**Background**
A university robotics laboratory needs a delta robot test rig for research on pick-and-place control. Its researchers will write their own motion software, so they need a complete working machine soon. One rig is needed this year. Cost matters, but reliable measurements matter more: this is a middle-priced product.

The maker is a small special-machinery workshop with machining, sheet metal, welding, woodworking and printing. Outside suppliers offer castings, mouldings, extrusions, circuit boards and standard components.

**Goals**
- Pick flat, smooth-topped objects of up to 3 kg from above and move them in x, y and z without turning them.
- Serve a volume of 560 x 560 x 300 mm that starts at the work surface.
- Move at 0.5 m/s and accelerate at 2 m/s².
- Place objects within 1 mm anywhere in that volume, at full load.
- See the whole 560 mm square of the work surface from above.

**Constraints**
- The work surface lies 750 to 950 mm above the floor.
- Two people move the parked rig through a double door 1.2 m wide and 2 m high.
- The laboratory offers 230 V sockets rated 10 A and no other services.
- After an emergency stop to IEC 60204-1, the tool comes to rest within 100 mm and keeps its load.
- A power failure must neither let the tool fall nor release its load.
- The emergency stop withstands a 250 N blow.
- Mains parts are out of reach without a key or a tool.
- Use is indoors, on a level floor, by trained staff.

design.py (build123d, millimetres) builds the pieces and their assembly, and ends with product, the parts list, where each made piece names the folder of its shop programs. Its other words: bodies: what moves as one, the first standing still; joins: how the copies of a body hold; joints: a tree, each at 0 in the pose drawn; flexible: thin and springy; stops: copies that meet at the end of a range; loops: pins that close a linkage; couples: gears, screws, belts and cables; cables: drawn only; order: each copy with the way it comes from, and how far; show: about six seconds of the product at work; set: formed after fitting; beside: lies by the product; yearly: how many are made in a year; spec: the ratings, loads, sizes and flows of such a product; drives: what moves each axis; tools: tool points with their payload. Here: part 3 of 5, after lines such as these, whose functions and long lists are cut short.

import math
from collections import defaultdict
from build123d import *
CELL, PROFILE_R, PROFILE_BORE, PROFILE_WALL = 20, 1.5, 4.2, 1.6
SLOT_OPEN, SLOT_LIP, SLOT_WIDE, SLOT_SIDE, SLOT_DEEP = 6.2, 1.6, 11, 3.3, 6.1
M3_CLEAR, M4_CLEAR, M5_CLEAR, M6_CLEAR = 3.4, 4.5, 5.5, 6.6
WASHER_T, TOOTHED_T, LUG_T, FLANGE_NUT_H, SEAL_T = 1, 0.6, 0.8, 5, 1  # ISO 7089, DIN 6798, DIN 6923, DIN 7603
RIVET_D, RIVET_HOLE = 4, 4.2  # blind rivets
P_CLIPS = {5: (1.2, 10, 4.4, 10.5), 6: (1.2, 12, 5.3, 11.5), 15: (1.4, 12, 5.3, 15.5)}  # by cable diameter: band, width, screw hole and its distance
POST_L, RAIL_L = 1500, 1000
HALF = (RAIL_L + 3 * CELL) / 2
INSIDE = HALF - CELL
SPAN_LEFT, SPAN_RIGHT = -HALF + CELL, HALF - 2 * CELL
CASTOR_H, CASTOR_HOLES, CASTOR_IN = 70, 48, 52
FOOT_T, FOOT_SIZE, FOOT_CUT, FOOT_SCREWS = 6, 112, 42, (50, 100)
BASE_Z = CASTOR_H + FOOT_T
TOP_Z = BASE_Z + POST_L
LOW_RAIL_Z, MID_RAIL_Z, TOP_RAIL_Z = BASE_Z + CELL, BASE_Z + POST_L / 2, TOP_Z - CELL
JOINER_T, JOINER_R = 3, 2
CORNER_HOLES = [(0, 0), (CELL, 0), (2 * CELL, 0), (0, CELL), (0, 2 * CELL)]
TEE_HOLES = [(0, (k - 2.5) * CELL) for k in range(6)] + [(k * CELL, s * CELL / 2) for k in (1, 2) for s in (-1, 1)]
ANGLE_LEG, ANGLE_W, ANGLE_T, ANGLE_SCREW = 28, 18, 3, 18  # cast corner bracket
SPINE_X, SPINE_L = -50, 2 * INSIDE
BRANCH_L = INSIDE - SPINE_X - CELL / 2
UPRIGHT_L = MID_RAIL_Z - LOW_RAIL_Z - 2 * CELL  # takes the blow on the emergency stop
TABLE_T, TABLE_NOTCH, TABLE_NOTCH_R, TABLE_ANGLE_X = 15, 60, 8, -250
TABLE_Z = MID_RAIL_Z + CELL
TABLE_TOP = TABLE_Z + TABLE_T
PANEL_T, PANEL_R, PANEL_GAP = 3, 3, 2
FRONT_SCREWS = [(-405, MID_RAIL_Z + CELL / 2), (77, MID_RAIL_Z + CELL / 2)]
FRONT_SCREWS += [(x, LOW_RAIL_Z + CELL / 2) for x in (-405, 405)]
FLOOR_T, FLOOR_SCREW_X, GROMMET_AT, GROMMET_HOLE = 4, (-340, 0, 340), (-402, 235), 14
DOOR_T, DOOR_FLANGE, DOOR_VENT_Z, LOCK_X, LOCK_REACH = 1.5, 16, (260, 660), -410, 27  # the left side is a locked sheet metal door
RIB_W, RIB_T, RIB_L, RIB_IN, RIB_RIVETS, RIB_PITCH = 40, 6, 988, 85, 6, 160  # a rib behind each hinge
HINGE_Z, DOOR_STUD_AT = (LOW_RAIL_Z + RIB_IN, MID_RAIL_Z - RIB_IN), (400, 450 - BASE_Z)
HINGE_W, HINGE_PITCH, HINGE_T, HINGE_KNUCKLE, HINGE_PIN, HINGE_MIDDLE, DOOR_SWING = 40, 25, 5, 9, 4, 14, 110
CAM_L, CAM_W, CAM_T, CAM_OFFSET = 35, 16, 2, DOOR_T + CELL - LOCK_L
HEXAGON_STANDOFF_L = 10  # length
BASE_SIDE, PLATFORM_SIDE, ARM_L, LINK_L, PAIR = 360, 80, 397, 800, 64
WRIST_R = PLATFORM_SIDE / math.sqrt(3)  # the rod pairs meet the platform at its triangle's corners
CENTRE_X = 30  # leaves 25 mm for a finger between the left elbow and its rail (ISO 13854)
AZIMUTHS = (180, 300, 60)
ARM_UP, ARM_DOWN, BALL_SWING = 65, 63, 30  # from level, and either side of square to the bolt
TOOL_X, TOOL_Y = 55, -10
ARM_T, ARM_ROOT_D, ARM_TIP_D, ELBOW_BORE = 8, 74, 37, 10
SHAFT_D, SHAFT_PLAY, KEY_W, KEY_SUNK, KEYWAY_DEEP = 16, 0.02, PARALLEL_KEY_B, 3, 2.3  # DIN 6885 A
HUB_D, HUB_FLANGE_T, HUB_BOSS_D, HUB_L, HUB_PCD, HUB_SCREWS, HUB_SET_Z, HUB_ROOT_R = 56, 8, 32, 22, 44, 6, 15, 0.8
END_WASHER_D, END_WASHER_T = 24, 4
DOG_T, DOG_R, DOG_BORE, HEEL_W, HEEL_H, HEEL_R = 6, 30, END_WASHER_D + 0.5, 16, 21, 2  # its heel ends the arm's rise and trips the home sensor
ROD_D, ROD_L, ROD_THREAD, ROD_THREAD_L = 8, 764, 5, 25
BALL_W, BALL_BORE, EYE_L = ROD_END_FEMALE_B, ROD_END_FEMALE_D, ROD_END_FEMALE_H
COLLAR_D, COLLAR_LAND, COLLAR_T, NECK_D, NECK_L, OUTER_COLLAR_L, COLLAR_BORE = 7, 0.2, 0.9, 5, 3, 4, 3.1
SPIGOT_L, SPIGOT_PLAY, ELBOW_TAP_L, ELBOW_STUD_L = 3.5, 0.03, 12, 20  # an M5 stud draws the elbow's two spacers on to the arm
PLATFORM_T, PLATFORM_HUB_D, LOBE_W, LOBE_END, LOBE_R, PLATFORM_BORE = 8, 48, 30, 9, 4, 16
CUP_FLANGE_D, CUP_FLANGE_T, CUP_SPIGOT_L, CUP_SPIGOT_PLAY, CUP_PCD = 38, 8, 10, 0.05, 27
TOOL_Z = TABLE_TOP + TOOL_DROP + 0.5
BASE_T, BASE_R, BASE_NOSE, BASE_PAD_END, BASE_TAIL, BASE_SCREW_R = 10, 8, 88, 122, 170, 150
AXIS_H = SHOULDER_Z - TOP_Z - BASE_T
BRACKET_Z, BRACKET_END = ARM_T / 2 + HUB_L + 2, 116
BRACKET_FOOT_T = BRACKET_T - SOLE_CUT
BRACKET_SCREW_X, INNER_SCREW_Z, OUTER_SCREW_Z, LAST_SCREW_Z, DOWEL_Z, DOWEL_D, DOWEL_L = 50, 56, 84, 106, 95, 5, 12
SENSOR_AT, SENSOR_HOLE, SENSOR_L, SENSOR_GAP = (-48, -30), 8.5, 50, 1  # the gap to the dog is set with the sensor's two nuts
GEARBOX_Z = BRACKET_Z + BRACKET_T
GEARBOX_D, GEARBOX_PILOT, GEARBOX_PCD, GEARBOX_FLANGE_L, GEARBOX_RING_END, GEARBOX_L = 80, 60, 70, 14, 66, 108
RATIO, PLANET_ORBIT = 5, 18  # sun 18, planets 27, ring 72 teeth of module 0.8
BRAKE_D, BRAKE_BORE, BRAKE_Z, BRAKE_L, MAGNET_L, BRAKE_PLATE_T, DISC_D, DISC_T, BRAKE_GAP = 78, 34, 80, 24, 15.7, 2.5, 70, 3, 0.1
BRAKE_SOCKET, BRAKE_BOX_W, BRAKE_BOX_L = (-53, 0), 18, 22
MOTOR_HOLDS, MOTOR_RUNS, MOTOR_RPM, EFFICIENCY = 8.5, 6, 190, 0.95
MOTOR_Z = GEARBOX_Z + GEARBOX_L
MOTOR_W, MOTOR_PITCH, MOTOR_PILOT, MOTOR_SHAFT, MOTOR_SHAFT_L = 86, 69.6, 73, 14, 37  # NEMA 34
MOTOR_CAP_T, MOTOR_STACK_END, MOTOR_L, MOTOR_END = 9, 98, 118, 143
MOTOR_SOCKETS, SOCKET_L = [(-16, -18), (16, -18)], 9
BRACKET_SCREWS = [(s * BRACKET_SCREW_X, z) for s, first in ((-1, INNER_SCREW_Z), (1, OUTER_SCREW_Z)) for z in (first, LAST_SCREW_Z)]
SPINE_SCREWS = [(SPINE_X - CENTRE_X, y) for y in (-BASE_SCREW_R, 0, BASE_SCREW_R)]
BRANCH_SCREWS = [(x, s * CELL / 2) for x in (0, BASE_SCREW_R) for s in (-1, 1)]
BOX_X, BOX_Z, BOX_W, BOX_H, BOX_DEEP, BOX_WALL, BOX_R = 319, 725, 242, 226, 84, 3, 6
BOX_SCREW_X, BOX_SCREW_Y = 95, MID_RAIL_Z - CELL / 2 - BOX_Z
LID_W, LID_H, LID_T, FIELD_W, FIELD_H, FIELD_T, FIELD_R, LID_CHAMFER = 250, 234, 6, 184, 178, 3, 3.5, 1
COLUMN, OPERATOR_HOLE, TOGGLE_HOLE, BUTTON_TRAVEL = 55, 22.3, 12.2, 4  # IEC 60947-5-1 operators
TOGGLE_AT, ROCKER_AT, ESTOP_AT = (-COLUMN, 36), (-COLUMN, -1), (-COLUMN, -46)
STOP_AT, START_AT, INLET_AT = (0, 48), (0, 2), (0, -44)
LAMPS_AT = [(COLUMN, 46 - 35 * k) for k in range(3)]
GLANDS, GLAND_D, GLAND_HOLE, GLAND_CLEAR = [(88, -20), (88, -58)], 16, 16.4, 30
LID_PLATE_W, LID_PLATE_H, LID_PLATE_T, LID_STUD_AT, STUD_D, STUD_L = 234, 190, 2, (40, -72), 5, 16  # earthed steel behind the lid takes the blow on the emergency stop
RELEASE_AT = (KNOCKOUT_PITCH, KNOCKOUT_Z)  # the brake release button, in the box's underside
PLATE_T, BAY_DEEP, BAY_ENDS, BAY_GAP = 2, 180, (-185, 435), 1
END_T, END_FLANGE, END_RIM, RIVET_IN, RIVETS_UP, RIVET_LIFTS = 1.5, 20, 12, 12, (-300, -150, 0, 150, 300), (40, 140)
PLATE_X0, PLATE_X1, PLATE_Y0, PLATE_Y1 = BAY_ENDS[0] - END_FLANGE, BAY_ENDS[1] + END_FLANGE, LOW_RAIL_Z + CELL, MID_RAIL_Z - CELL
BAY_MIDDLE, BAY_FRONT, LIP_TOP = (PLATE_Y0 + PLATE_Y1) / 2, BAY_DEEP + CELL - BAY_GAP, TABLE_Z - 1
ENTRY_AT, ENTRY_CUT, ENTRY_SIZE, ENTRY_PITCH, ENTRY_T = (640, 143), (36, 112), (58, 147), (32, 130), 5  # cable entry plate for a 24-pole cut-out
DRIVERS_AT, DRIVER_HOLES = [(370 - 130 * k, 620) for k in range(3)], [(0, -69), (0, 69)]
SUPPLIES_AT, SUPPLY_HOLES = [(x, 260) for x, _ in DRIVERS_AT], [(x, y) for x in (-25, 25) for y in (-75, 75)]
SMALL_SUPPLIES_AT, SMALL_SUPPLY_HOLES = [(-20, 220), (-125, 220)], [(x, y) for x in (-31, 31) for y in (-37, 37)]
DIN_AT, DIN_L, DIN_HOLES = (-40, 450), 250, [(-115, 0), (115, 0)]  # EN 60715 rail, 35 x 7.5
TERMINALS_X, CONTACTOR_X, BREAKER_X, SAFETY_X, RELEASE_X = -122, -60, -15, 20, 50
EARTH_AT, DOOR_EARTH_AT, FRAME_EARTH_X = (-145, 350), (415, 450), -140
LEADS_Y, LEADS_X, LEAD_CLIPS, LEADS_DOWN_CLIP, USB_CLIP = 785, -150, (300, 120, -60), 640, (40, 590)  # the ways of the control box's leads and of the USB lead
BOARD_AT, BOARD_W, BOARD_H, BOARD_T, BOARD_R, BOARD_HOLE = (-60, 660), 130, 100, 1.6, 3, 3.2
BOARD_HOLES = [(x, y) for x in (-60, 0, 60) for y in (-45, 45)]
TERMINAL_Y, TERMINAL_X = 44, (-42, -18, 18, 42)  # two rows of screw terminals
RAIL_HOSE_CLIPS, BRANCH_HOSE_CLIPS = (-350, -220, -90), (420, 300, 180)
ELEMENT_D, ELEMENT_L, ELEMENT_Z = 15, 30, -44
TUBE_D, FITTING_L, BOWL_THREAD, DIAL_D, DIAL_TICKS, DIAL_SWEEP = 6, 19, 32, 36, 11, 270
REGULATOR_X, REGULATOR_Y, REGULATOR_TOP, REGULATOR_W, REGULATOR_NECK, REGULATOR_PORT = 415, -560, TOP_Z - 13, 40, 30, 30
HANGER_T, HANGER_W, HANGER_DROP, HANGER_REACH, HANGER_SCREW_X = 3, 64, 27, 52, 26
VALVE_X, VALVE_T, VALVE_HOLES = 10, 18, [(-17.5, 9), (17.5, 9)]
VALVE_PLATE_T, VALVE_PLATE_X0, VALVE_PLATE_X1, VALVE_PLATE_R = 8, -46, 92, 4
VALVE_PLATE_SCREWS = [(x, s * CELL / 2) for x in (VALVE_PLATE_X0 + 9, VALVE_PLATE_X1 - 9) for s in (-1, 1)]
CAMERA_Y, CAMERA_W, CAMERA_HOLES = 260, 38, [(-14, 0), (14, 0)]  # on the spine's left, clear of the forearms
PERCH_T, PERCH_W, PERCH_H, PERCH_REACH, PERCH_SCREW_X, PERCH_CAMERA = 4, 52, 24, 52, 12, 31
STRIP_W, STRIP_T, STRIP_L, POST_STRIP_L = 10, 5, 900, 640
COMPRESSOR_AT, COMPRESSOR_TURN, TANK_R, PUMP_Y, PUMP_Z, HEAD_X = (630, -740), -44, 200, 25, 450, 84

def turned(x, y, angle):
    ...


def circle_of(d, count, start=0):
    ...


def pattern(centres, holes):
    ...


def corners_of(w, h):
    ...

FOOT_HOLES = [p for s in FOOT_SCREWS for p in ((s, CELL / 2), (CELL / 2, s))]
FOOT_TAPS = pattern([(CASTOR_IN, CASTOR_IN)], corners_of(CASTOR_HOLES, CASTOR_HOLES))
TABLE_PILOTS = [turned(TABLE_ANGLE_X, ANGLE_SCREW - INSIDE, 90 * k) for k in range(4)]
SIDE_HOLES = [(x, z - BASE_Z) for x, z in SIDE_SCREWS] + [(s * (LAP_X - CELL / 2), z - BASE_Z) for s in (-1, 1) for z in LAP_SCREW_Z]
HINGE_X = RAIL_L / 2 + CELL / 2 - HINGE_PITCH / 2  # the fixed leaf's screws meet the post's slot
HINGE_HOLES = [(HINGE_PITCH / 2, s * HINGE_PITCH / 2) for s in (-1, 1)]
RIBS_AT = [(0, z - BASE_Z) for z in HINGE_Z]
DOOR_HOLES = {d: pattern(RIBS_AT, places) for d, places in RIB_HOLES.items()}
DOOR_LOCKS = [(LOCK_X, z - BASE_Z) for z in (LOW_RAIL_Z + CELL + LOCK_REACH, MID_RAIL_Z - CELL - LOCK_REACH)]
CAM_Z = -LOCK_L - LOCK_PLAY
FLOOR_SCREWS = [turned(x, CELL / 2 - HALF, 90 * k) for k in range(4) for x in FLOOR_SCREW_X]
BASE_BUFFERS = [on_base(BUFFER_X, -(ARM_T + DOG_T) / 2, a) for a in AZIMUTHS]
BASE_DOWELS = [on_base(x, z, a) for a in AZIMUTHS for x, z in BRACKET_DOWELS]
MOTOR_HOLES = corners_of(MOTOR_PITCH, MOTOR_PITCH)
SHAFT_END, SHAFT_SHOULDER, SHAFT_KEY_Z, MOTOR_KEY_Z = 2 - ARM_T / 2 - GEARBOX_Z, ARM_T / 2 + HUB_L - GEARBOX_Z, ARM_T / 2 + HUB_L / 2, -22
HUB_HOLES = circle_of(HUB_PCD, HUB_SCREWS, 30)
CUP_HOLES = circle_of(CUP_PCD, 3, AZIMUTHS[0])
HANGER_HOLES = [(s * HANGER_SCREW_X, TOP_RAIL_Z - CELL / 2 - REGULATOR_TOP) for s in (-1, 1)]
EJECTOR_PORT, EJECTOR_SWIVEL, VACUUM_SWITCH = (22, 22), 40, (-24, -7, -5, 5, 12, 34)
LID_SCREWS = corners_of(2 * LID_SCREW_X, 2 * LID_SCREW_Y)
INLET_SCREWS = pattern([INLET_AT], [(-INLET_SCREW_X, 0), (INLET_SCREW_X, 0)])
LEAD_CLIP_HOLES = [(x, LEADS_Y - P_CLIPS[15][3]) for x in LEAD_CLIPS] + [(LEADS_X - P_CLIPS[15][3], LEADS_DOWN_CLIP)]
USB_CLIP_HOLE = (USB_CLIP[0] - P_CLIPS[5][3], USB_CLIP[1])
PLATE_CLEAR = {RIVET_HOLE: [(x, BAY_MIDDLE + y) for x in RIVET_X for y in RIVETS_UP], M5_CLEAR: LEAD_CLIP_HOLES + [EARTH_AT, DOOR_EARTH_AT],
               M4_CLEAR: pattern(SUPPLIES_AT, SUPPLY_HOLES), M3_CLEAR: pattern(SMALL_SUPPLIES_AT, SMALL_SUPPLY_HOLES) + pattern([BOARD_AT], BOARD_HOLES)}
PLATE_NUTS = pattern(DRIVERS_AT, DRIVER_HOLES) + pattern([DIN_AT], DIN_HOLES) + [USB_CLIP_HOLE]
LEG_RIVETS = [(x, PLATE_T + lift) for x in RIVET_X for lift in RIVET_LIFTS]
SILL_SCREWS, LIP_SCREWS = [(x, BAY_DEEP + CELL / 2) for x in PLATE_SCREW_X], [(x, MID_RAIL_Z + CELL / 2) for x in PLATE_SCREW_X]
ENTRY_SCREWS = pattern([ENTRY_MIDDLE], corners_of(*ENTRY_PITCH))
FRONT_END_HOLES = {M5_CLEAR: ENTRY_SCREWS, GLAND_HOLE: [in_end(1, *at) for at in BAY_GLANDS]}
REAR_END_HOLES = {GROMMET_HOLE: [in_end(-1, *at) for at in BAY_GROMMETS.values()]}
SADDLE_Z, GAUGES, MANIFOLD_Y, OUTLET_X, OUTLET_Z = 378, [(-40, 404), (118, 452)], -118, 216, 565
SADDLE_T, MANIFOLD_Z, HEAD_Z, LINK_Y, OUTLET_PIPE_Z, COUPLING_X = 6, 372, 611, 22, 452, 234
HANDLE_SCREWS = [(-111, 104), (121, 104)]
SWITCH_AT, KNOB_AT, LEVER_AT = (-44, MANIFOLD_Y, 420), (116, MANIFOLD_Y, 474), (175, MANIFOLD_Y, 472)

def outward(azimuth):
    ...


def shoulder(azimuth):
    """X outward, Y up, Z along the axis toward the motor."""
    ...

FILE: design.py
def arm_angle(azimuth, tool):
    """How far below level the arm stands, with the platform's middle at tool."""
    x, y, z = (shoulder(azimuth).inverse() * Pos(Vector(tool) + outward(azimuth) * WRIST_R)).position
    reach = math.hypot(x, y)
    return math.degrees(math.atan2(-y, x) - math.acos((ARM_L ** 2 + reach ** 2 + z ** 2 - LINK_L ** 2) / (2 * ARM_L * reach)))


TOOL = (TOOL_X, TOOL_Y, TOOL_Z)
POSE = [arm_angle(azimuth, TOOL) for azimuth in AZIMUTHS]


# ---------------------------------------------------------------- where each copy sits, in the order of assembly

places, bodies, joins, order, profiles = defaultdict(list), defaultdict(list, frame=[]), [], [], []
UP, DOWN, FLIP = (0, 0, 1), (0, 0, -1), Rot(180, 0, 0)
SIDES = [Rot(0, 0, 90 * k) for k in range(4)]  # front, right, rear, left


def point(at, x=0, y=0, z=0):
    return [round(v, 4) for v in (at * Pos(x, y, z)).position]


def way(at, x=0, y=0, z=1):
    return [round(v, 6) for v in (at * Pos(x, y, z)).position - at.position]


def facing(origin, normal, along):
    return Plane(origin, along, normal).location


def copy(piece, at, body="frame"):
    places[piece].append(at)
    bodies[body].append(name := f"{piece}-{len(places[piece])}")
    return name


def step(names, direction, travel, steps=order, aside=None):
    """Where there is no straight way in, aside is the move that leads on outward from the end of the travel."""
    steps.append({"put": names, "path": [[travel * v for v in direction], list(aside)]} if aside else {"put": names, "from": list(direction), "travel": travel})
    return names


def fit(piece, seats, travel=40, body="frame", steps=order, back=False, aside=None):
    """Copies that each come in along their own z; those of one direction go in one step."""
    batches = defaultdict(list)
    for seat in seats:
        batches[tuple(way(seat, z=-1 if back else 1))].append(copy(piece, seat, body))
    return [name for direction, names in batches.items() for name in step(names, direction, travel, steps, aside)]


def group(name, first, direction, travel, steps=order, aside=None):
    """Starts something that is built on the bench and then goes in whole."""
    steps.append({"group": name, "steps": (bench := [{"put": first}])})
    step(["@" + name], direction, travel, steps, aside)
    return bench


def profile(piece, at, length, direction, steps=order):
    name = copy(piece, at)
    profiles.append((at, length, step([], way(at), length + 10, group(name + " with nuts", [name], direction, 60, steps))))


def slot_screws(piece, seats, grip, travel=20, washers=False, steps=order, aside=None):
    """Screws that reach right through their hammer nuts; a seat lies on a profile's face, z outward."""
    for seat in seats:
        nut = (seat * Pos(0, 0, -SLOT_LIP)).position
        for at, length, nuts in profiles:
            x, y, z = (at.inverse() * Pos(nut)).position
            if abs(x) < CELL / 2 and abs(y) < CELL and 0 < z < length:
                nuts.append(copy("Hammer nut", facing(nut, way(seat), way(at))))
    if washers:
        fit("Washer M5", [seat * Pos(0, 0, grip) for seat in seats], travel, steps=steps)
    return fit(piece, [seat * Pos(0, 0, grip + WASHER_T * washers) for seat in seats], travel, steps=steps, aside=aside)


def lead_clip(screw, normal, along, piece="Lead clip", d=15):
    """A clip on a profile's face; along points from the leads to its screw."""
    band, *_, reach = P_CLIPS[d]
    clip = facing(screw, normal, along) * Pos(-reach, 0, 0)
    fit(piece, [clip], aside=(0, 0, -150))
    slot_screws("Screw M5x8", [clip * Pos(reach, 0, 0)], 2 * band, 40, aside=(0, 0, -150))


def corner_bracket(at, first=ANGLE_SCREW, second=True):
    """Its legs run along x and z from the corner."""
    step([copy("Corner bracket", at)], way(at, 1, 0, 1), 30)
    slot_screws("Screw M5x8", [at * Pos(first, 0, 0)] + [at * facing((0, 0, ANGLE_SCREW), (1, 0, 0), UP)] * second, ANGLE_T, 70)


def joining_plate(piece, side, x, z, inward, rise, holes):
    """On the outside of a post's slot at x; its first leg runs inward along the rail at z."""
    normal = (0, -inward * rise, 0)
    at = side * facing((x, -HALF - JOINER_T * (normal[1] > 0), z), normal, (inward, 0, 0))
    step([copy(piece, at)], way(side, 0, -1, 0), 30)
    slot_screws("Screw M5x8", [side * facing((x + inward * u, -HALF, z + rise * v), (0, -1, 0), UP) for u, v in holes], JOINER_T)


def rail(side, z):
    profile("Rail", side * facing((SPAN_LEFT, CELL / 2 - HALF, z), (1, 0, 0), (0, 1, 0)), RAIL_L, way(side, 0, -1, 0))


def rail_ends(k, z, rise, piece, holes, plate_z):
    side = SIDES[k]
    for x, inward in ((SPAN_LEFT, 1), (SPAN_RIGHT, -1)):
        if not (k == 0 and (z == LOW_RAIL_Z or z == MID_RAIL_Z and inward > 0)):  # the front panel lies flat there
            joining_plate(piece, side, x - inward * CELL / 2, plate_z, inward, rise, holes)
        corner_bracket(side * facing((x, CELL / 2 - HALF, z + rise * CELL), (0, 0, rise), (inward, 0, 0)))


# Posts, lower rails, the upright behind the control box, the floor and the castors
for side in SIDES:
    profile("Post", side * Pos(CELL / 2 - HALF, -INSIDE, BASE_Z), POST_L, UP)
for k, side in enumerate(SIDES):
    rail(side, LOW_RAIL_Z)
    rail(side, MID_RAIL_Z)
for k in range(4):
    rail_ends(k, LOW_RAIL_Z, 1, "Corner plate", CORNER_HOLES, LOW_RAIL_Z - CELL / 2)
    rail_ends(k, MID_RAIL_Z, -1, "Tee plate", TEE_HOLES, MID_RAIL_Z)
UPRIGHT_X = BOX_X - BOX_SCREW_X - CELL / 2
profile("Upright", facing((UPRIGHT_X, CELL / 2 - HALF, LOW_RAIL_Z + CELL), UP, (0, 1, 0)), UPRIGHT_L, (0, -1, 0))
for z, rise in ((LOW_RAIL_Z + CELL, 1), (MID_RAIL_Z - CELL, -1)):
    corner_bracket(facing((UPRIGHT_X - CELL, CELL / 2 - HALF, z), (0, 0, rise), (-1, 0, 0)))
FLOOR = Pos(0, 0, BASE_Z - FLOOR_T)
fit("Floor", [FLOOR], 20, back=True)
slot_screws("Screw M5x10", [Pos(x, y, BASE_Z) * FLIP for x, y in FLOOR_SCREWS], FLOOR_T, washers=True)
fit("Grommet", [FLOOR * Pos(*GROMMET_AT, 0)], 20, back=True)
for side in SIDES:
    foot = side * Pos(-HALF, -HALF, CASTOR_H)
    step([copy("Foot plate", foot)], DOWN, 20)
    slot_screws("Screw M5x12", [foot * facing((x, y, FOOT_T), DOWN, (1, 0, 0)) for x, y in FOOT_HOLES], FOOT_T, washers=True)
    swivel = foot * Pos(CASTOR_IN, CASTOR_IN, 0)
    step([copy("Castor fork", swivel), copy("Castor wheel", swivel * Pos(-23, 0, 25 - CASTOR_H))], DOWN, 20)
    fit("Screw M6x8", [foot * Pos(x, y, -2) * FLIP for x, y in FOOT_TAPS], 12)

# Electrics bay: built and wired on the bench, lowered into the frame and pushed on to the left rails
WALL = facing((BAY_DEEP - INSIDE, 0, 0), (-1, 0, 0), (0, -1, 0))
PLATE = WALL * Pos(0, 0, PLATE_T)
bench = group("electrics", [electrics_plate := copy("Electrics plate", WALL)], (1, 0, 0), 2 * CELL, aside=(0, 0, POST_L))
on_plate = lambda spots, z=0: [PLATE * Pos(x, y, z) for x, y in spots]
behind_plate = lambda spots: [WALL * Pos(x, y, 0) * FLIP for x, y in spots]
joins += [[nut, electrics_plate, "press"] for nut in fit("Clinch nut M4", behind_plate(PLATE_NUTS), steps=bench)]
fit("Drive supply", on_plate(SUPPLIES_AT), steps=bench)
fit("Button screw M4x5", behind_plate(pattern(SUPPLIES_AT, SUPPLY_HOLES)), steps=bench)  # a supply's case allows 3 mm of screw
fit("Control supply", on_plate(SMALL_SUPPLIES_AT[:1]), steps=bench)
fit("Light supply", on_plate(SMALL_SUPPLIES_AT[1:]), steps=bench)
fit("Screw M3x5", behind_plate(pattern(SMALL_SUPPLIES_AT, SMALL_SUPPLY_HOLES)), steps=bench)
fit("Stepper driver", on_plate(DRIVERS_AT), steps=bench)
fit("Button screw M4x8", on_plate(pattern(DRIVERS_AT, DRIVER_HOLES), 3), steps=bench)
din_rail, = fit("Mounting rail", on_plate([DIN_AT]), steps=bench)
fit("Button screw M4x6", on_plate(pattern([DIN_AT], DIN_HOLES), 1), steps=bench)
for piece, x in (("Release relay", RELEASE_X), ("Safety relay", SAFETY_X), ("Circuit breaker", BREAKER_X), ("Contactor", CONTACTOR_X), ("Terminal blocks", TERMINALS_X)):
    joins.append([*step([copy(piece, PLATE * Pos(x, DIN_AT[1], 0))], way(PLATE, -1, 0, 0), DIN_L, bench), din_rail, "snap"])
board_posts = pattern([BOARD_AT], BOARD_HOLES)
fit("Standoff", on_plate(board_posts), steps=bench)
fit("Screw M3x6", behind_plate(board_posts), steps=bench)
fit("Controller board", on_plate([BOARD_AT], HEXAGON_STANDOFF_L), steps=bench)
fit("Screw M3x6", on_plate(board_posts, HEXAGON_STANDOFF_L + BOARD_T), steps=bench)


def earth_lugs(seat, turns, steps, body="frame"):
    """Lugs between the two nuts of an earth stud."""
    fit("Flange nut M5", [seat], body=body, steps=steps)
    lugs = [seat * Pos(0, 0, FLANGE_NUT_H + k * LUG_T) * Rot(0, 0, turn) for k, turn in enumerate(turns)]
    for lug in lugs:
        fit("Earth terminal", [lug], body=body, steps=steps)
    fit("Lock nut M5", [seat * Pos(0, 0, FLANGE_NUT_H + len(lugs) * LUG_T)], body=body, steps=steps)
    return lugs


fit("Screw M5x16", behind_plate([EARTH_AT, DOOR_EARTH_AT]), steps=bench)  # the earth studs
LUGS = earth_lugs(*on_plate([EARTH_AT]), (180, 90), bench)
STRAP_LUG, = earth_lugs(*on_plate([DOOR_EARTH_AT]), (90,), bench)
fit("USB clip", [PLATE * Pos(*USB_CLIP, 0) * Rot(0, 0, 180)], steps=bench)
fit("Button screw M4x8", on_plate([USB_CLIP_HOLE], 2 * P_CLIPS[5][0]), steps=bench)
REAR_END, FRONT_END = (PLATE * facing((x, BAY_MIDDLE, 0), (side, 0, 0), UP) for x, side in zip(BAY_ENDS, (-1, 1)))
on_end = lambda spots, z=0: [FRONT_END * Pos(x, y, END_T + z) for x, y in spots]
inside_end = lambda spots: [FRONT_END * Pos(x, y, 0) * FLIP for x, y in spots]
wall = group("front end", [copy("Front end wall", FRONT_END)], way(FRONT_END), 60, bench)
fit("Entry plate", on_end([(0, 0)]), steps=wall)
fit("Screw M5x14", on_end(ENTRY_SCREWS, ENTRY_T), steps=wall)
fit("Lock nut M5", inside_end(ENTRY_SCREWS), steps=wall)
fit("Cable gland", on_end(FRONT_END_HOLES[GLAND_HOLE]), steps=wall)
fit("Gland nut", inside_end(FRONT_END_HOLES[GLAND_HOLE]), steps=wall)
wall = group("rear end", [copy("Rear end wall", REAR_END)], way(REAR_END), 60, bench)
fit("Wall grommet", [REAR_END * Pos(x, y, 0) for x, y in REAR_END_HOLES[GROMMET_HOLE]], 20, steps=wall, back=True)
leg_rivets = [WALL * facing((x, y, z), (0, side, 0), UP) for y, side in ((PLATE_Y0, -1), (PLATE_Y1, 1)) for x, z in LEG_RIVETS]
fit("Rivet 4x8", behind_plate(PLATE_CLEAR[RIVET_HOLE]) + leg_rivets, steps=bench)

slot_screws("Button screw M5x8", [WALL * facing((x, PLATE_Y0, z), (0, 1, 0), UP) for x, z in SILL_SCREWS], PLATE_T, washers=True)
slot_screws("Button screw M5x8", [WALL * Pos(x, y, BAY_DEEP) * FLIP for x, y in LIP_SCREWS], PLATE_T, washers=True)
FRAME_EARTH = WALL * facing((FRAME_EARTH_X, PLATE_Y1, BAY_DEEP + CELL / 2), (0, -1, 0), (-1, 0, 0))
fit("Toothed washer", [FRAME_EARTH])  # bites through the anodising
fit("Earth terminal", [FRAME_LUG := FRAME_EARTH * Pos(0, 0, TOOTHED_T)])
slot_screws("Screw M5x6", [FRAME_EARTH], TOOTHED_T + LUG_T)

# Table
for side in SIDES:
    corner_bracket(side * facing((TABLE_ANGLE_X, -INSIDE, TABLE_Z), (0, 1, 0), DOWN), CELL / 2, False)
step([copy("Table", Pos(0, 0, TABLE_Z))], UP, POST_L / 2)
fit("Table screw", [Pos(x, y, TABLE_Z - ANGLE_T) * FLIP for x, y in TABLE_PILOTS])

# Top rails, and the spine and branch that carry the drives
for side in SIDES:
    rail(side, TOP_RAIL_Z)
for k in range(4):
    rail_ends(k, TOP_RAIL_Z, -1, "Corner plate", CORNER_HOLES, TOP_RAIL_Z + CELL / 2)
profile("Spine", facing((SPINE_X, -INSIDE, TOP_RAIL_Z), (0, 1, 0), (1, 0, 0)), SPINE_L, UP)
for sx, sy in corners_of(2, 2):
    corner_bracket(facing((SPINE_X + sx * CELL / 2, sy * INSIDE, TOP_RAIL_Z - CELL / 2), (0, -sy, 0), (sx, 0, 0)))
profile("Branch", facing((SPINE_X + CELL / 2, 0, TOP_Z - CELL / 2), (1, 0, 0), UP), BRANCH_L, UP)
for sx, sy in corners_of(2, 2):
    corner_bracket(facing((INSIDE if sx < 0 else SPINE_X + CELL / 2, sy * CELL, TOP_Z - CELL / 2), (0, sy, 0), (sx, 0, 0)))
BASE = Pos(CENTRE_X, 0, TOP_Z)
base_plate, = fit("Base plate", [BASE])
slot_screws("Screw M5x16", [BASE * Pos(x, y, 0) for x, y in SPINE_SCREWS + BRANCH_SCREWS], BASE_T, washers=True)
joins += [[pin, base_plate, "press"] for pin in fit("Dowel", [BASE * Pos(x, y, BASE_T + BRACKET_FOOT_T - 1 - DOWEL_L) for x, y in BASE_DOWELS])]
for x, y in BASE_BUFFERS:
    step([copy(piece, BASE * Pos(x, y, BASE_T)) for piece in ("Buffer stud", "Stop buffer")], UP, 20)

# Drives: each is built on its bracket, with its arm, and then set on the dowels.
# The screws of drives, arms and platform are set with medium thread locker
joints, stops, loops, couples, drives, elbows = [], [], [], [], [], []
for n, (azimuth, angle) in enumerate(zip(AZIMUTHS, POSE), 1):
    axis, arm, rotor = shoulder(azimuth), f"arm {n}", f"rotor {n}"
    swing, back, front = axis * Rot(0, 0, -angle), way(axis), way(axis, z=-1)
    box, carrier = axis * Pos(0, 0, GEARBOX_Z), swing * Pos(0, 0, GEARBOX_Z)
    motor = axis * Pos(0, 0, MOTOR_Z)
    bench = group(f"drive {n}", [copy("Drive bracket", axis * Pos(0, 0, BRACKET_Z))], UP, 120)
    gearbox = [copy(piece, box) for piece in ("Gearbox flange", "Gearbox ring gear", "Gearbox adapter")]
    gearbox += [copy("Planet carrier", carrier, arm), copy("Sun gear", box, rotor)]
    gearbox += [copy("Planet gear", carrier * Pos(x, y, 42), arm) for x, y in circle_of(2 * PLANET_ORBIT, 3)]
    for bearing, z, body in (("Output bearing", -1, arm), ("Output bearing", 18, arm), ("Input bearing", 68, rotor)):
        gearbox += [copy(bearing + " outer ring", box * Pos(0, 0, z)), copy(bearing + " inner ring", box * Pos(0, 0, z), body)]
    z = BRAKE_Z
    for piece, thickness, body in (("Brake magnet", MAGNET_L + BRAKE_GAP, "frame"), ("Brake plate", BRAKE_PLATE_T + BRAKE_GAP, "frame"), ("Brake disc", DISC_T + BRAKE_GAP, rotor), ("Brake plate", 0, "frame")):
        gearbox.append(copy(piece, box * Pos(0, 0, z), body))
        z += thickness
    step(gearbox, back, 60, bench)
    fit("Screw M6x16", [axis * Pos(x, y, BRACKET_Z) * FLIP for x, y in circle_of(GEARBOX_PCD, 4, 45)], steps=bench)
    stepper = [copy(piece, motor) for piece in ("Motor front cap", "Motor stator", "Motor winding", "Motor rear cap", "Encoder cover")]
    stepper += [copy("Motor encoder", motor * Pos(0, 0, MOTOR_L)), copy("Motor rotor", motor, rotor)]
    for z in (1, MOTOR_STACK_END):
        stepper += [copy("Motor bearing outer ring", motor * Pos(0, 0, z)), copy("Motor bearing inner ring", motor * Pos(0, 0, z), rotor)]
    step([copy("Key", motor * facing((MOTOR_SHAFT / 2 - KEY_SUNK, 0, MOTOR_KEY_Z), (1, 0, 0), UP), rotor)], way(axis, 1, 0, 0), 60, group(f"motor {n}", stepper, back, 50, bench))
    fit("Screw M6x20", [motor * Pos(x, y, MOTOR_CAP_T) for x, y in MOTOR_HOLES], 160, steps=bench)
    step([copy("Home sensor", axis * Pos(*SENSOR_AT, SENSOR_GAP - ARM_T / 2))], front, 60, bench)
    step([copy("Sensor nut", axis * Pos(*SENSOR_AT, BRACKET_Z - 4))], front, 40, bench)
    step([copy("Sensor nut", axis * Pos(*SENSOR_AT, GEARBOX_Z))], back, 20, bench)
    step([copy("Key", swing * facing((SHAFT_D / 2 - KEY_SUNK, 0, SHAFT_KEY_Z), (1, 0, 0), UP), arm)], way(swing, 1, 0, 0), 15, bench)
    hub = swing * Pos(0, 0, ARM_T / 2)
    step([copy("Arm hub", hub, arm)], front, 40, bench)
    fit("Set screw M5x6", [hub * facing((SHAFT_D / 2 + KEY_W - KEY_SUNK + 6, 0, HUB_SET_Z), (1, 0, 0), UP), hub * facing((0, SHAFT_D / 2 + 6, HUB_SET_Z), (0, 1, 0), UP)], 15, arm, bench)
    step([copy("Upper arm", swing * Pos(0, 0, -ARM_T / 2), arm)], front, 20, bench)
    outer = swing * Pos(0, 0, -ARM_T / 2) * FLIP
    dog, = fit("Stop dog", [swing * Pos(0, 0, -ARM_T / 2 - DOG_T)], 20, arm, bench, back=True)
    fit("Screw M5x20", [outer * Pos(x, y, DOG_T) for x, y in HUB_HOLES], 30, arm, bench)
    fit("End washer", [outer], 20, arm, bench)
    fit("Screw M6x16", [outer * Pos(0, 0, END_WASHER_T)], 30, arm, bench)
    fit("Screw M6x14", [axis * facing((x, BRACKET_FOOT_T - AXIS_H, z), (0, 1, 0), (1, 0, 0)) for x, z in BRACKET_SCREWS], 20)
    for piece, at in zip(("Motor plug", "Encoder plug"), MOTOR_SOCKETS):
        fit(piece, [motor * Pos(*at, MOTOR_END + 2)])
    fit("Brake plug", [motor * Pos(*BRAKE_SOCKET, 2)])
    elbows.append(swing * Pos(ARM_L, 0, 0))
    joints += [{"name": f"shoulder {n}", "type": "hinge", "on": "frame", "moves": arm, "at": point(box), "axis": front, "range": [round(-ARM_UP - angle, 1), round(ARM_DOWN - angle, 1)]},
               {"name": rotor, "type": "hinge", "on": "frame", "moves": rotor, "at": point(motor), "axis": front}]
    stops.append({"joint": f"shoulder {n}", "at": joints[-2]["range"][0], "between": [dog, f"Stop buffer-{n}"]})
    couples.append({"follows": rotor, "drive": f"shoulder {n}", "ratio": RATIO, "between": [f"Sun gear-{n}", f"Planet carrier-{n}"], "unit": True})
    drives.append({"joint": f"shoulder {n}", "by": [f"Motor stator-{n}", f"Motor rotor-{n}"], "rated": int(MOTOR_RUNS * RATIO * EFFICIENCY),
                   "peak": int(MOTOR_HOLDS * RATIO * EFFICIENCY), "speed": 6 * MOTOR_RPM / RATIO, "brake": True})

# Elbows: two spacers on each arm, drawn together by a stud; their spigots are set with retaining compound
for n, elbow in enumerate(elbows, 1):
    arm = f"arm {n}"
    pair = [copy("Elbow spacer", elbow * turn * Pos(0, 0, ARM_T / 2), arm) for turn in (Location(), FLIP)]
    fit("Set screw M5x20", [elbow * FLIP * Pos(0, 0, ELBOW_STUD_L / 2)], 20, arm, group(f"spacer {n}", pair[:1], way(elbow), 20))
    step(pair[1:], way(elbow, z=-1), 20)
    joins += [[spacer, f"Upper arm-{n}", "glue"] for spacer in pair]

# Platform with its spacers and cup
PLATFORM = Pos(TOOL_X, TOOL_Y, TOOL_Z - PLATFORM_T / 2)
wrists = [Plane(Vector(TOOL) + outward(azimuth) * WRIST_R, outward(azimuth), way(elbow)).location for azimuth, elbow in zip(AZIMUTHS, elbows)]
order.append({"group": "tool", "steps": (bench := [{"put": [copy("Platform", PLATFORM, "platform")]}])})
fit("Platform spacer", [wrist * turn * Pos(0, 0, LOBE_W / 2) for wrist in wrists for turn in (Location(), FLIP)], 15, "platform", bench)
fit("Cup flange", [PLATFORM], 20, "platform", bench, back=True)
fit("Screw M4x16", [PLATFORM * Pos(x, y, PLATFORM_T) for x, y in CUP_HOLES], 30, "platform", bench)
stem = PLATFORM * Pos(0, 0, -CUP_FLANGE_T - SEAL_T)
fit("Sealing ring", [stem], 20, "platform", bench, back=True)
step([copy("Cup stem", stem, "platform"), copy("Suction cup", stem, "platform")], DOWN, 20, bench)
CUP_FITTING = PLATFORM * Pos(0, 0, CUP_SPIGOT_L)
fit("Small fitting", [CUP_FITTING], 20, "platform", bench)

# Forearms: six links, set to length on the bench, then pushed on to their seats; the platform goes on the first
links = {}
for n, (elbow, wrist) in enumerate(zip(elbows, wrists), 1):
    arm, across, along = f"arm {n}", Vector(way(elbow)), (elbow.position - wrist.position).normalized()
    for letter, turn in (("a", Location()), ("b", FLIP)):
        rod, top, low = f"rod {n}{letter}", elbow * turn * Pos(0, 0, PAIR / 2), wrist * turn * Pos(0, 0, PAIR / 2)
        links[rod] = link = Plane(low.position, across.cross(along), along).location
        order.append({"group": rod, "steps": (bench := [{"put": [copy("Forearm rod", link * Pos(0, 0, (LINK_L - ROD_L) / 2), rod)]}])})
        order.append({"put": ["@" + rod], "path": [way(top, z=12), [0, 0, 40], way(link, z=LINK_L + 100)]})  # lowered in from above
        for end, ball, body in ((link * Pos(0, 0, LINK_L), top, arm), (link * Rot(0, 180, 0), low, "platform")):
            fit("Jam nut", [end * Pos(0, 0, -EYE_L - 2.5)], 30, rod, bench)
            step([copy("Rod end", end, rod), copy("Rod end ball", ball * Rot(90, 0, 0), body)], way(end), 20, bench)
        joints.append({"name": f"elbow {n}{letter}", "type": "ball", "on": arm, "moves": rod, "at": point(top), "axis": way(elbow), "range": [-BALL_SWING, BALL_SWING]})
        if len(links) == 1:
            step(["@tool"], way(low, z=-1), 12, aside=(0, 0, 300))
            joints.append({"name": "wrist", "type": "ball", "on": rod, "moves": "platform", "at": point(low), "axis": way(wrist), "range": [-BALL_SWING, BALL_SWING]})
        else:
            loops.append({"type": "ball", "between": [rod, "platform"], "at": point(low), "axis": way(wrist)})
        for ball, body in ((top, arm), (low, "platform")):
            fit("Ball collar", [ball * Pos(0, 0, BALL_W / 2)], 10, body)
            fit("Screw M3x10", [ball * Pos(0, 0, BALL_W / 2 + OUTER_COLLAR_L)], 12, body)

# Valve and ejector under the branch, camera on the spine
UNDER_BRANCH = Pos(VALVE_X, 0, TOP_Z - CELL) * FLIP
fit("Valve plate", [UNDER_BRANCH])
slot_screws("Screw M5x14", [UNDER_BRANCH * Pos(x, y, 0) for x, y in VALVE_PLATE_SCREWS], VALVE_PLATE_T, 100, washers=True)
VALVE = UNDER_BRANCH * Pos(0, 0, VALVE_PLATE_T)
VALVE_INLET, VALVE_EXHAUST = (VALVE * facing((x, -13.5, VALVE_T / 2), (0, -1, 0), (1, 0, 0)) for x in (-8, 8))
EJECTOR = VALVE * facing((0, 13.5, VALVE_T / 2), (0, 1, 0), (-1, 0, 0)) * Rot(0, 0, EJECTOR_SWIVEL)
bench = group("valve", [copy("Valve body", VALVE), copy("Valve coil", VALVE)], DOWN, 40)
fit("Small fitting", [VALVE_INLET], steps=bench)
fit("Silencer", [VALVE_EXHAUST], steps=bench)
fit("Vacuum ejector", [EJECTOR], steps=bench)
fit("Screw M3x25", [VALVE * Pos(x, y, VALVE_T) for x, y in VALVE_HOLES])
PERCH = Pos(SPINE_X - CELL / 2, CAMERA_Y, TOP_RAIL_Z - PERCH_H) * Rot(0, 0, 90)
bench = group("camera", [copy("Camera bracket", PERCH)], (-1, 0, 0), 150)
fit("Camera", [PERCH * Pos(0, PERCH_CAMERA, 0)], steps=bench, back=True)
fit("Screw M3x8", [PERCH * Pos(x, PERCH_CAMERA, PERCH_T) for x, _ in CAMERA_HOLES], steps=bench)
slot_screws("Screw M5x10", [PERCH * facing((s * PERCH_SCREW_X, 0, PERCH_H - CELL / 2), (0, 1, 0), (1, 0, 0)) for s in (-1, 1)], PERCH_T, 150, washers=True)

# Filter-regulator on the front rail
HANGER = Pos(REGULATOR_X, -HALF, REGULATOR_TOP)
step([copy("Regulator bracket", HANGER)], (0, -1, 0), 30)
slot_screws("Button screw M5x8", [HANGER * facing((x, 0, z), (0, -1, 0), (1, 0, 0)) for x, z in HANGER_HOLES], HANGER_T)
REGULATOR = Pos(REGULATOR_X, REGULATOR_Y, REGULATOR_TOP)
dial = REGULATOR * facing((0, -REGULATOR_W / 2 - 23, -REGULATOR_PORT), (0, -1, 0), (1, 0, 0)) * Rot(0, 0, -15)
step([copy("Regulator", REGULATOR), copy("Filter bowl", REGULATOR * Pos(0, 0, -52)), copy("Filter element", REGULATOR * Pos(0, 0, ELEMENT_Z)), copy("Regulator dial", dial)], DOWN, 50)
joins.append(["Regulator dial-1", "Regulator-1", "press"])  # the dial comes fixed in its gauge
fit("Regulator nut", [REGULATOR * Pos(0, 0, HANGER_T)])
AIR_IN, AIR_OUT = (REGULATOR * facing((s * REGULATOR_W / 2, 0, -REGULATOR_PORT), (s, 0, 0), UP) for s in (1, -1))
fit("Large fitting", [AIR_IN, AIR_OUT], 20)

# Light strips, ties, and the clips of the drives' leads and of the air tube
SPAN_MIDDLE, STRIP_Z = (SPAN_LEFT + SPAN_RIGHT) / 2, TOP_RAIL_Z - CELL
for k, side in enumerate(SIDES):
    strip = copy("LED strip", side * facing((SPAN_MIDDLE - STRIP_L / 2, CELL / 2 - HALF, STRIP_Z), (1, 0, 0), (0, -1, 0)))
    joins.append([*step([strip], DOWN, 100), f"Rail-{9 + k}", "glue"])
POST_STRIP = Pos(CELL / 2 - INSIDE, INSIDE, TABLE_TOP + 2) * Rot(0, 0, 180)
joins.append([*step([copy("Post LED strip", POST_STRIP)], (0, -1, 0), 20), "Post-4", "glue"])


def tie(piece, at, host, body="frame"):
    order.append({"put": [name := copy(piece, at, body)], "in_place": "tied"})
    joins.append([name, host, "tie"])


for piece, k, spots in (("Rail loom tie", 0, (-390, -230)), ("Strip tie", 0, (-120, 170)), ("Strip tie", 1, (-200, 250)), ("Strip tie", 2, (-80,)),
                        ("Rear rail tie", 2, (300,)), ("Strip tie", 3, (-250, 300))):
    for x in spots:
        tie(piece, SIDES[k] * facing((x, CELL / 2 - HALF, TOP_RAIL_Z), (1, 0, 0), (0, 1, 0)), f"Rail-{9 + k}")
for z in (898, 910, 1480, 1490):
    tie("Post loom tie", Pos(CELL / 2 - HALF, -INSIDE, z), "Post-1")
for y in (200, 350, 450):
    tie("Strip tie", facing((SPINE_X, y, TOP_RAIL_Z), (0, 1, 0), (-1, 0, 0)), "Spine-1")
for z in (950, 1200, 1450):
    tie("Rear post tie", SIDES[3] * Pos(CELL / 2 - HALF, -INSIDE, z), "Post-4")
for z in (668, 755, 895, 970, 1370, 1495):
    tie("Hose tie", Pos(INSIDE, CELL / 2 - HALF, z), "Post-2")
ROD_TIES = [links["rod 3a"] * Pos(0, 0, z) * Rot(0, 0, 90) for z in (390, 180)]
for at in ROD_TIES:
    tie("Rod tie", at, "Forearm rod-5", "rod 3a")
MOTOR_TIE_Z = MOTOR_Z + MOTOR_STACK_END - 8
for n, azimuth in enumerate(AZIMUTHS, 1):
    tie("Motor tie", shoulder(azimuth) * Pos(0, 0, MOTOR_TIE_Z), f"Motor stator-{n}")
TOP_CLIP_Z = TOP_RAIL_Z - CELL / 2
for x in (70, 200, 400):
    lead_clip((x, -INSIDE, TOP_CLIP_Z), (0, 1, 0), DOWN)
for y in (-420, -180):
    lead_clip((INSIDE, y, TOP_CLIP_Z), (-1, 0, 0), DOWN)
for y in (-400, -260, -130, 130, 330):
    lead_clip((SPINE_X - CELL / 2, y, TOP_CLIP_Z), (-1, 0, 0), DOWN)
for y in RAIL_HOSE_CLIPS:
    lead_clip((INSIDE, y, TOP_CLIP_Z), (-1, 0, 0), UP, "Hose clip", TUBE_D)
for x in BRANCH_HOSE_CLIPS:
    lead_clip((x, -CELL / 2, TOP_Z - CELL), DOWN, (0, -1, 0), "Hose clip", TUBE_D)

# Front panel
FRONT = facing((0, -HALF, 0), (0, -1, 0), (1, 0, 0))
fit("Front panel", [FRONT * Pos(0, BASE_Z, 0)])
slot_screws("Button screw M5x8", [FRONT * Pos(x, z, 0) for x, z in FRONT_SCREWS[:2]], PANEL_T)
slot_screws("White panel screw", [FRONT * Pos(x, z, 0) for x, z in FRONT_SCREWS[2:]], PANEL_T)

# Control box, fitted and wired while the cabinet's other sides are open
BOX = FRONT * Pos(BOX_X, BOX_Z, PANEL_T)
bench = group("box", [copy("Control box", BOX)], (0, -1, 0), 40)


def push_button(kind, seat, back, steps):
    cap = kind.lower()
    step([copy(f"{kind} bezel", seat), copy(f"{kind} cap", seat, cap)], way(seat), 30, steps)
    joints.append({"name": cap, "type": "slide", "on": "frame", "moves": cap, "at": point(seat), "axis": way(seat, z=-1), "range": [0, BUTTON_TRAVEL]})
    fit(f"{kind} contacts", [back], 30, steps=steps, back=True)


RELEASE = BOX * facing((RELEASE_AT[0], -BOX_H / 2, RELEASE_AT[1]), (0, -1, 0), (1, 0, 0))
push_button("Release button", RELEASE, RELEASE * Pos(0, 0, -BOX_WALL), bench)
fit("Cable gland", [BOX * Pos(x, y, BOX_WALL) for x, y in GLANDS], steps=bench)
fit("Gland nut", [BOX * Pos(x, y, 0) * FLIP for x, y in GLANDS], steps=bench)
on_frame = [BOX * Pos(x, BOX_SCREW_Y, -PANEL_T) for x in (-BOX_SCREW_X, BOX_SCREW_X)] + [BOX * Pos(-BOX_SCREW_X, -BOX_SCREW_Y, -PANEL_T)]
slot_screws("Screw M5x12", on_frame, PANEL_T + BOX_WALL, washers=True)
inside, behind = BOX * Pos(BOX_SCREW_X, -BOX_SCREW_Y, BOX_WALL), BOX * Pos(BOX_SCREW_X, -BOX_SCREW_Y, -PANEL_T) * FLIP
fit("Washer M5", [inside])
fit("Screw M5x16", [inside * Pos(0, 0, WASHER_T)])
fit("Washer M5", [behind])
fit("Lock nut M5", [behind * Pos(0, 0, WASHER_T)])
LID = BOX * Pos(0, 0, BOX_DEEP)
FIELD, LID_BACK = LID * Pos(0, 0, FIELD_T), LID * Pos(0, 0, -LID_PLATE_T)
bench = group("lid", [lid := copy("Box lid", LID), copy("Box gasket", LID)], (0, -1, 0), 70)
backing = group("lid plate", [lid_plate := copy("Lid plate", LID_BACK)], way(LID, z=-1), 20, bench)
joins.append([*fit("Earth stud", [LID * Pos(*LID_STUD_AT, 0) * FLIP], 20, steps=backing), lid_plate, "press"])
LID_LUGS = earth_lugs(LID_BACK * Pos(*LID_STUD_AT, 0) * FLIP, (180, 270), backing)
fit("Stop legend", [FIELD * Pos(*ESTOP_AT, 0)], steps=bench)
for kind, spot, lift in (("Emergency stop", ESTOP_AT, 1), ("Stop button", STOP_AT, 0), ("Start button", START_AT, 0)):
    push_button(kind, FIELD * Pos(*spot, lift), LID_BACK * Pos(*spot, 0), bench)
for colour, spot in zip(("Red", "Green", "Amber"), LAMPS_AT):
    step([copy(f"{colour} lamp {part}", FIELD * Pos(*spot, 0)) for part in ("body", "lens")], way(FIELD), 50, bench)
fit("Lamp nut", [LID_BACK * Pos(*spot, 0) * FLIP for spot in LAMPS_AT], 50, steps=bench)
fit("Cycle switch", [LID_BACK * Pos(*TOGGLE_AT, 0)], steps=bench, back=True)
fit("Switch nut", [FIELD * Pos(*TOGGLE_AT, 0)], steps=bench)
joins.append([*fit("Main switch", [FIELD * Pos(*ROCKER_AT, 0)], steps=bench), lid, "snap"])
inlet, = fit("Mains inlet", [FIELD * Pos(*INLET_AT, 0)], steps=bench)
fit("Screw M3x12", [FIELD * Pos(x, y, 3) for x, y in INLET_SCREWS], steps=bench)
fit("Nut M3", [LID_BACK * Pos(x, y, 0) * FLIP for x, y in INLET_SCREWS], steps=bench)
fit("Lid screw", [LID * Pos(x, y, LID_T) for x, y in LID_SCREWS])
APPLIANCE_PLUG = FIELD * Pos(INLET_AT[0], INLET_AT[1] + 5, 0)
joins.append([*fit("Appliance plug", [APPLIANCE_PLUG]), inlet, "press"])  # it is plugged in by hand and held by its contacts
for x in (330, 130, -100):
    lead_clip((x, -INSIDE, MID_RAIL_Z - CELL / 2), (0, 1, 0), UP)
fit("Lead clip", [PLATE * Pos(x, LEADS_Y, 0) * Rot(0, 0, -90) for x in LEAD_CLIPS] + [PLATE * Pos(LEADS_X, LEADS_DOWN_CLIP, 0) * Rot(0, 0, 180)])
fit("Washer M5", on_plate(LEAD_CLIP_HOLES, 2 * P_CLIPS[15][0]))
fit("Screw M5x14", on_plate(LEAD_CLIP_HOLES, 2 * P_CLIPS[15][0] + WASHER_T))
fit("Lock nut M5", behind_plate(LEAD_CLIP_HOLES))

# Door, hinged on the front left post and locked behind the two left rails; then the last two sides
*SIDE_WALLS, DOOR = [side * facing((SPAN_MIDDLE, -HALF, BASE_Z), (0, -1, 0), (1, 0, 0)) for side in SIDES[1:]]
HINGES = [DOOR * Pos(HINGE_X, z - BASE_Z, DOOR_T) for z in HINGE_Z]
LOCKS = {name: DOOR * Pos(*spot, DOOR_T) * Rot(0, 0, turn) for name, spot, turn in zip(("lower lock", "upper lock"), DOOR_LOCKS, (180, 0))}
bench = group("door", [door := copy("Door", DOOR, "door")], way(DOOR), 60)
joins.append([*fit("Earth stud", [DOOR * Pos(*DOOR_STUD_AT, DOOR_T) * FLIP], 20, "door", bench, back=True), door, "press"])
DOOR_LUG, = earth_lugs(DOOR * Pos(*DOOR_STUD_AT, 0) * FLIP, (90,), bench, "door")
fit("Door rib", [DOOR * Pos(x, y, -RIB_T) for x, y in RIBS_AT], 30, "door", bench, back=True)
fit("Rivet 4x12", [DOOR * Pos(x, y, DOOR_T) for x, y in DOOR_HOLES[RIVET_HOLE]], 20, "door", bench)
for hinge in HINGES:
    step([copy("Hinge fixed leaf", hinge), copy("Hinge door leaf", hinge, "door")], way(DOOR), 20, bench)
fit("Screw M5x20", [DOOR * Pos(x, y, DOOR_T + HINGE_T) for x, y in DOOR_HOLES[M5_CLEAR]], 30, "door", bench)
fit("Washer M5", [DOOR * Pos(x, y, -RIB_T) * FLIP for x, y in DOOR_HOLES[M5_CLEAR]], 20, "door", bench)
fit("Lock nut M5", [DOOR * Pos(x, y, -RIB_T - WASHER_T) * FLIP for x, y in DOOR_HOLES[M5_CLEAR]], 20, "door", bench)
for name, lock in LOCKS.items():
    plug, shell = step([copy("Lock plug", lock, name), copy("Lock barrel", lock, "door")], way(DOOR), 30, bench)
    fit("Lock barrel nut", [lock * Pos(0, 0, -DOOR_T) * FLIP], 30, "door", bench)
    joints.append({"name": name, "type": "hinge", "on": "door", "moves": name, "at": point(lock), "axis": way(lock), "range": [0, 90], "holds_by": [plug, shell]})
step([copy("Hinge packer", hinge * Pos(0, 0, -DOOR_T)) for hinge in HINGES], way(DOOR, 1, 0, 0), 40)
slot_screws("Screw M5x12", [hinge * Pos(x, y, -DOOR_T) for hinge in HINGES for x, y in HINGE_HOLES], DOOR_T + HINGE_T)
for name, lock in LOCKS.items():
    fit("Lock cam", [lock * Pos(0, 0, CAM_Z)], 10, name, back=True, aside=way(lock, 0, -60, 0))
    fit("Button screw M4x6", [lock * Pos(0, 0, CAM_Z - CAM_T) * FLIP], 10, name)
joints.insert(-len(LOCKS), {"name": "door", "type": "hinge", "on": "frame", "moves": "door", "at": point(HINGES[0], z=HINGE_T), "axis": UP, "range": [0, DOOR_SWING],
                            "after": dict.fromkeys(LOCKS, 90), "holds_by": "hand"})
for wall in SIDE_WALLS:
    fit("Side panel", [wall])
    slot_screws("Button screw M5x8", [wall * Pos(x, y, 0) for x, y in SIDE_HOLES], PANEL_T)

# Compressor, and the plugs that lie on the floor
COMPRESSOR = Pos(*COMPRESSOR_AT, 0) * Rot(0, 0, COMPRESSOR_TURN)
on_compressor = lambda origin, normal=UP, along=(1, 0, 0): COMPRESSOR * facing(origin, normal, along)
compressor = [copy("Compressor " + part, COMPRESSOR) for part in ("tank", "pump", "pipework")]
compressor += [copy("Compressor link", on_compressor((0, PUMP_Y + y, HEAD_Z))) for y in (-LINK_Y, LINK_Y)]
compressor += [copy("Compressor fan guard", on_compressor((s * (HEAD_X + 48), PUMP_Y, PUMP_Z), (s, 0, 0), UP)) for s in (-1, 1)]
compressor += [copy("Compressor intake", on_compressor((-HEAD_X - 47, PUMP_Y, HEAD_Z), (-1, 0, 0), UP)),
               copy("Compressor handle", on_compressor((0, 0, SADDLE_Z))),
               copy("Compressor switch", on_compressor(SWITCH_AT)),
               copy("Compressor coupling", on_compressor((COUPLING_X, MANIFOLD_Y, OUTLET_PIPE_Z), (1, 0, 0), UP)),
               copy("Compressor knob", on_compressor(KNOB_AT)),
               copy("Compressor lever", on_compressor(LEVER_AT))]
for x, z in GAUGES:
    compressor += [copy("Compressor gauge", on_compressor((x, MANIFOLD_Y - 30, z), (0, -1, 0))), copy("Compressor dial", on_compressor((x, MANIFOLD_Y - 53, z), (0, -1, 0)))]
step(compressor, (1, 0, 0), 500)
fit("Screw M6x16", [on_compressor((x, y, SADDLE_Z + 10)) for x, y in HANDLE_SCREWS], 300)
joins += [[f"Compressor {part}", f"Compressor {seat}", "press"] for part, seat in (
    ("fan guard-1", "pump-1"), ("fan guard-2", "pump-1"), ("knob-1", "pipework-1"), ("lever-1", "pipework-1"), ("dial-1", "gauge-1"), ("dial-2", "gauge-2"))]
MAINS_PLUG, COMPRESSOR_PLUG = facing((185, -1030, 18.5), (0, 1, 0), (1, 0, 0)), facing((590, -1030, 18.5), (0, 1, 0), (1, 0, 0))
USB_PLUG = facing((205, -696, 4), turned(-1, 0, -10) + (0,), turned(0, -1, -10) + (0,))
BEAD = facing((108, -590, 6), (0, -1, 0), (1, 0, 0))
loose = step([copy("Mains plug", MAINS_PLUG), copy("Mains plug", COMPRESSOR_PLUG), copy("USB plug", USB_PLUG), copy("Ferrite bead", BEAD)], UP, 40)

# ---------------------------------------------------------------- cables and tubes

# 230 V AC, 10 A: plug, fused inlet, two-pole main switch, terminal blocks, 10 A and 30 mA breaker; from there the 24 V and 12 V supplies,
#   and the contactor, with one pole for each drive supply.
# 48 V DC, 7.3 A, three times: drive supply, driver (8 A peak), motor (6 A a phase) by a shielded 4 x 1 mm2 lead and a 10 A plug;
#   each encoder takes 5 V from its driver by a shielded six-core lead.
# 24 V DC, 3.2 A (2.4 A used): control supply, terminal blocks, then
#   the safety relay, whose two channels each pass an NC contact of the emergency stop and of the stop button;
#   Start (NO) resets it through an NC contact of the contactor;
#   the controller board, through a 0.75 A resettable fuse rated 240 V; its open-collector outputs switch the valve (0.13 A) and the green and amber lamps;
#   the three home sensors and the vacuum switch (NPN, 10 mA), the cycle switch, and the red lamp, which shows that the supply is on.
# Either stop is one of category 1 (IEC 60204-1). The relay's instant contact drops READY, and the microcontroller ramps the tool down at 2 m/s2,
#   in 0.25 s and 63 mm at most; then it takes enable away, and each driver closes its brake and holds its motor for 0.1 s more.
#   After 0.5 s the relay's two delayed contacts drop the contactor and RUN, whatever the microcontroller does.
# RUN, 24 V DC, 1.5 A: feeds the three brakes (0.5 A each, by a two-core lead) through the drivers' brake contacts, which close only while the motor holds.
#   A varistor in each brake's terminal box spares the contacts, and lets the brake close faster than a diode would.
#   On the board RUN closes the return of all step, direction and enable lines, and the drivers run only while enable conducts.
#   The microcontroller reads READY, and the drivers' alarm contacts, which lie in series and open on a fault or without power.
#   When either opens, the position is void: after Start nothing moves until the cycle switch has been put off and on, and then the arms home first.
#   A loss of mains or a driver's fault closes the brakes at once; at full speed that can pull a heavy load off the cup.
# Brake release, 24 V DC, 1.5 A, from the control supply ahead of the safety relay: while the button under the control box is held and the contactor
#   has dropped (its second NC contact), the release relay feeds each brake by a contact of its own, and the platform (28 N) is moved by hand.
# Vacuum: the valve is open at rest, so the tank keeps up the vacuum through a stop, a reset or a loss of mains; the robot moves off only while the
#   vacuum switch reports a grip. At 80 kPa the cup holds 88 N, against 41 N for 3 kg moved or stopped sideways at 2 m/s2.
# 5 V DC, 0.5 A: converter on the board, for the microcontroller, the camera (I2C) and the drivers' step, direction and enable inputs.
# 12 V DC, 4.2 A: light supply, 4.2 m of LED strip (3.4 A).
# Earth: from the inlet's earth pin to the stud on the lid plate, by the mains lead's earth core to the stud on the electrics plate, and by a link to the frame;
#   each of the five supplies has its own wire from the earth terminals, which the mounting rail bonds to the plate;
#   the end walls are riveted bare to the plate, and the door has a strap.
# The compressor has its own cord, plug and earth, 230 V, 3.5 A.
cables = []
BLACK, GREY, YELLOW = "black rubber", "light grey plastic", "#d6cc2e plastic"


def wire(d, finish, corners):
    """A fixed lead, straight from corner to corner, with bends of 3.3 diameters."""
    p = [Vector(*c) for c in corners]
    legs = [(b - a).normalized() for a, b in zip(p, p[1:])]
    through = [(p[0], legs[0])]
    for corner, before, after in zip(p[1:], legs, legs[1:]):
        back = 3.3 * d * math.tan(math.radians(before.get_angle(after)) / 2)
        through += [(corner - before * back, before), (corner + after * back, after)]
    through.append((p[-1], legs[-1]))
    cables.append({"d": d, "finish": finish, "through": [["frame", [round(v, 2) for v in at], [round(v, 4) for v in heading]] for at, heading in through]})


def hose(d, finish, stations):
    """A lead that hangs or lies in curves; a station is a place, with a direction and a body where these matter."""
    p = [Vector(*s[0]) for s in stations]
    through = []
    for k, (_, *given) in enumerate(stations):
        heading = Vector(*given[0]) if given and given[0] else (p[k + 1] - p[k]).normalized() + (p[k] - p[k - 1]).normalized()
        through.append([given[1] if len(given) > 1 else "frame", [round(v, 2) for v in p[k]], [round(v, 4) for v in heading.normalized()]])
    cables.append({"d": d, "finish": finish, "through": through})


def alongside(line, left, up):
    """The corners of a lead that keeps its place in a bundle, whose middle follows a line."""
    p = [Vector(*c) for c in line]
    sides = [Vector(UP).cross(b - a).normalized() for a, b in zip(p, p[1:])]
    return [tuple(c + (a + b) * (left / (1 + a.dot(b))) + Vector(0, 0, up)) for c, a, b in zip(p, sides[:1] + sides, sides + sides[-1:])]


plate = lambda *spots: [point(PLATE, *spot) for spot in spots]
BOARD_Z, IN_CLIP = HEXAGON_STANDOFF_L + BOARD_T + 3, 15 / 2 + P_CLIPS[15][0]
TOP_ROW, LOW_ROW = BOARD_AT[1] + TERMINAL_Y, BOARD_AT[1] - TERMINAL_Y
ROW_X = [BOARD_AT[0] + x for x in TERMINAL_X]

# Motor, encoder, brake and home leads: up the front left post and behind the front rail. Drive 2's leave it there;
# drive 1's are clipped along the spine, under the arm's swing, and drive 3's along the front and right rails.
LANES = (3, 1, 2)  # the drives that the drivers serve, from the rear
CLIPPED_Z, BY_RAIL, BY_SPINE = TOP_CLIP_Z + P_CLIPS[15][3], INSIDE - IN_CLIP, SPINE_X - CELL / 2 - IN_CLIP
BUNDLES = {1: [(-160, -482, CLIPPED_Z), (BY_SPINE, -450, CLIPPED_Z)] + [(BY_SPINE, y, CLIPPED_Z + rise) for y, rise in ((-110, 0), (-30, -36), (30, -36), (110, 0), (190, 0), (CAMERA_Y, 10), (310, 0), (345, 0))],
           3: [(x, -BY_RAIL, CLIPPED_Z + rise) for x, rise in ((-160, 0), (-90, 23), (-10, 23), (50, 0))] + [(BY_RAIL, -BY_RAIL, CLIPPED_Z), (BY_RAIL, -150, CLIPPED_Z)]}
LEADS = {"motor": (4, 0, (0, 3.9)), "encoder": (11, 0, (-2.9, -2.3)), "brake": (16.2, 1.7, (3.6, -1.2)), "home": (16.2, -2, (1.3, -5.2))}  # off the post, across the lane, in a clip
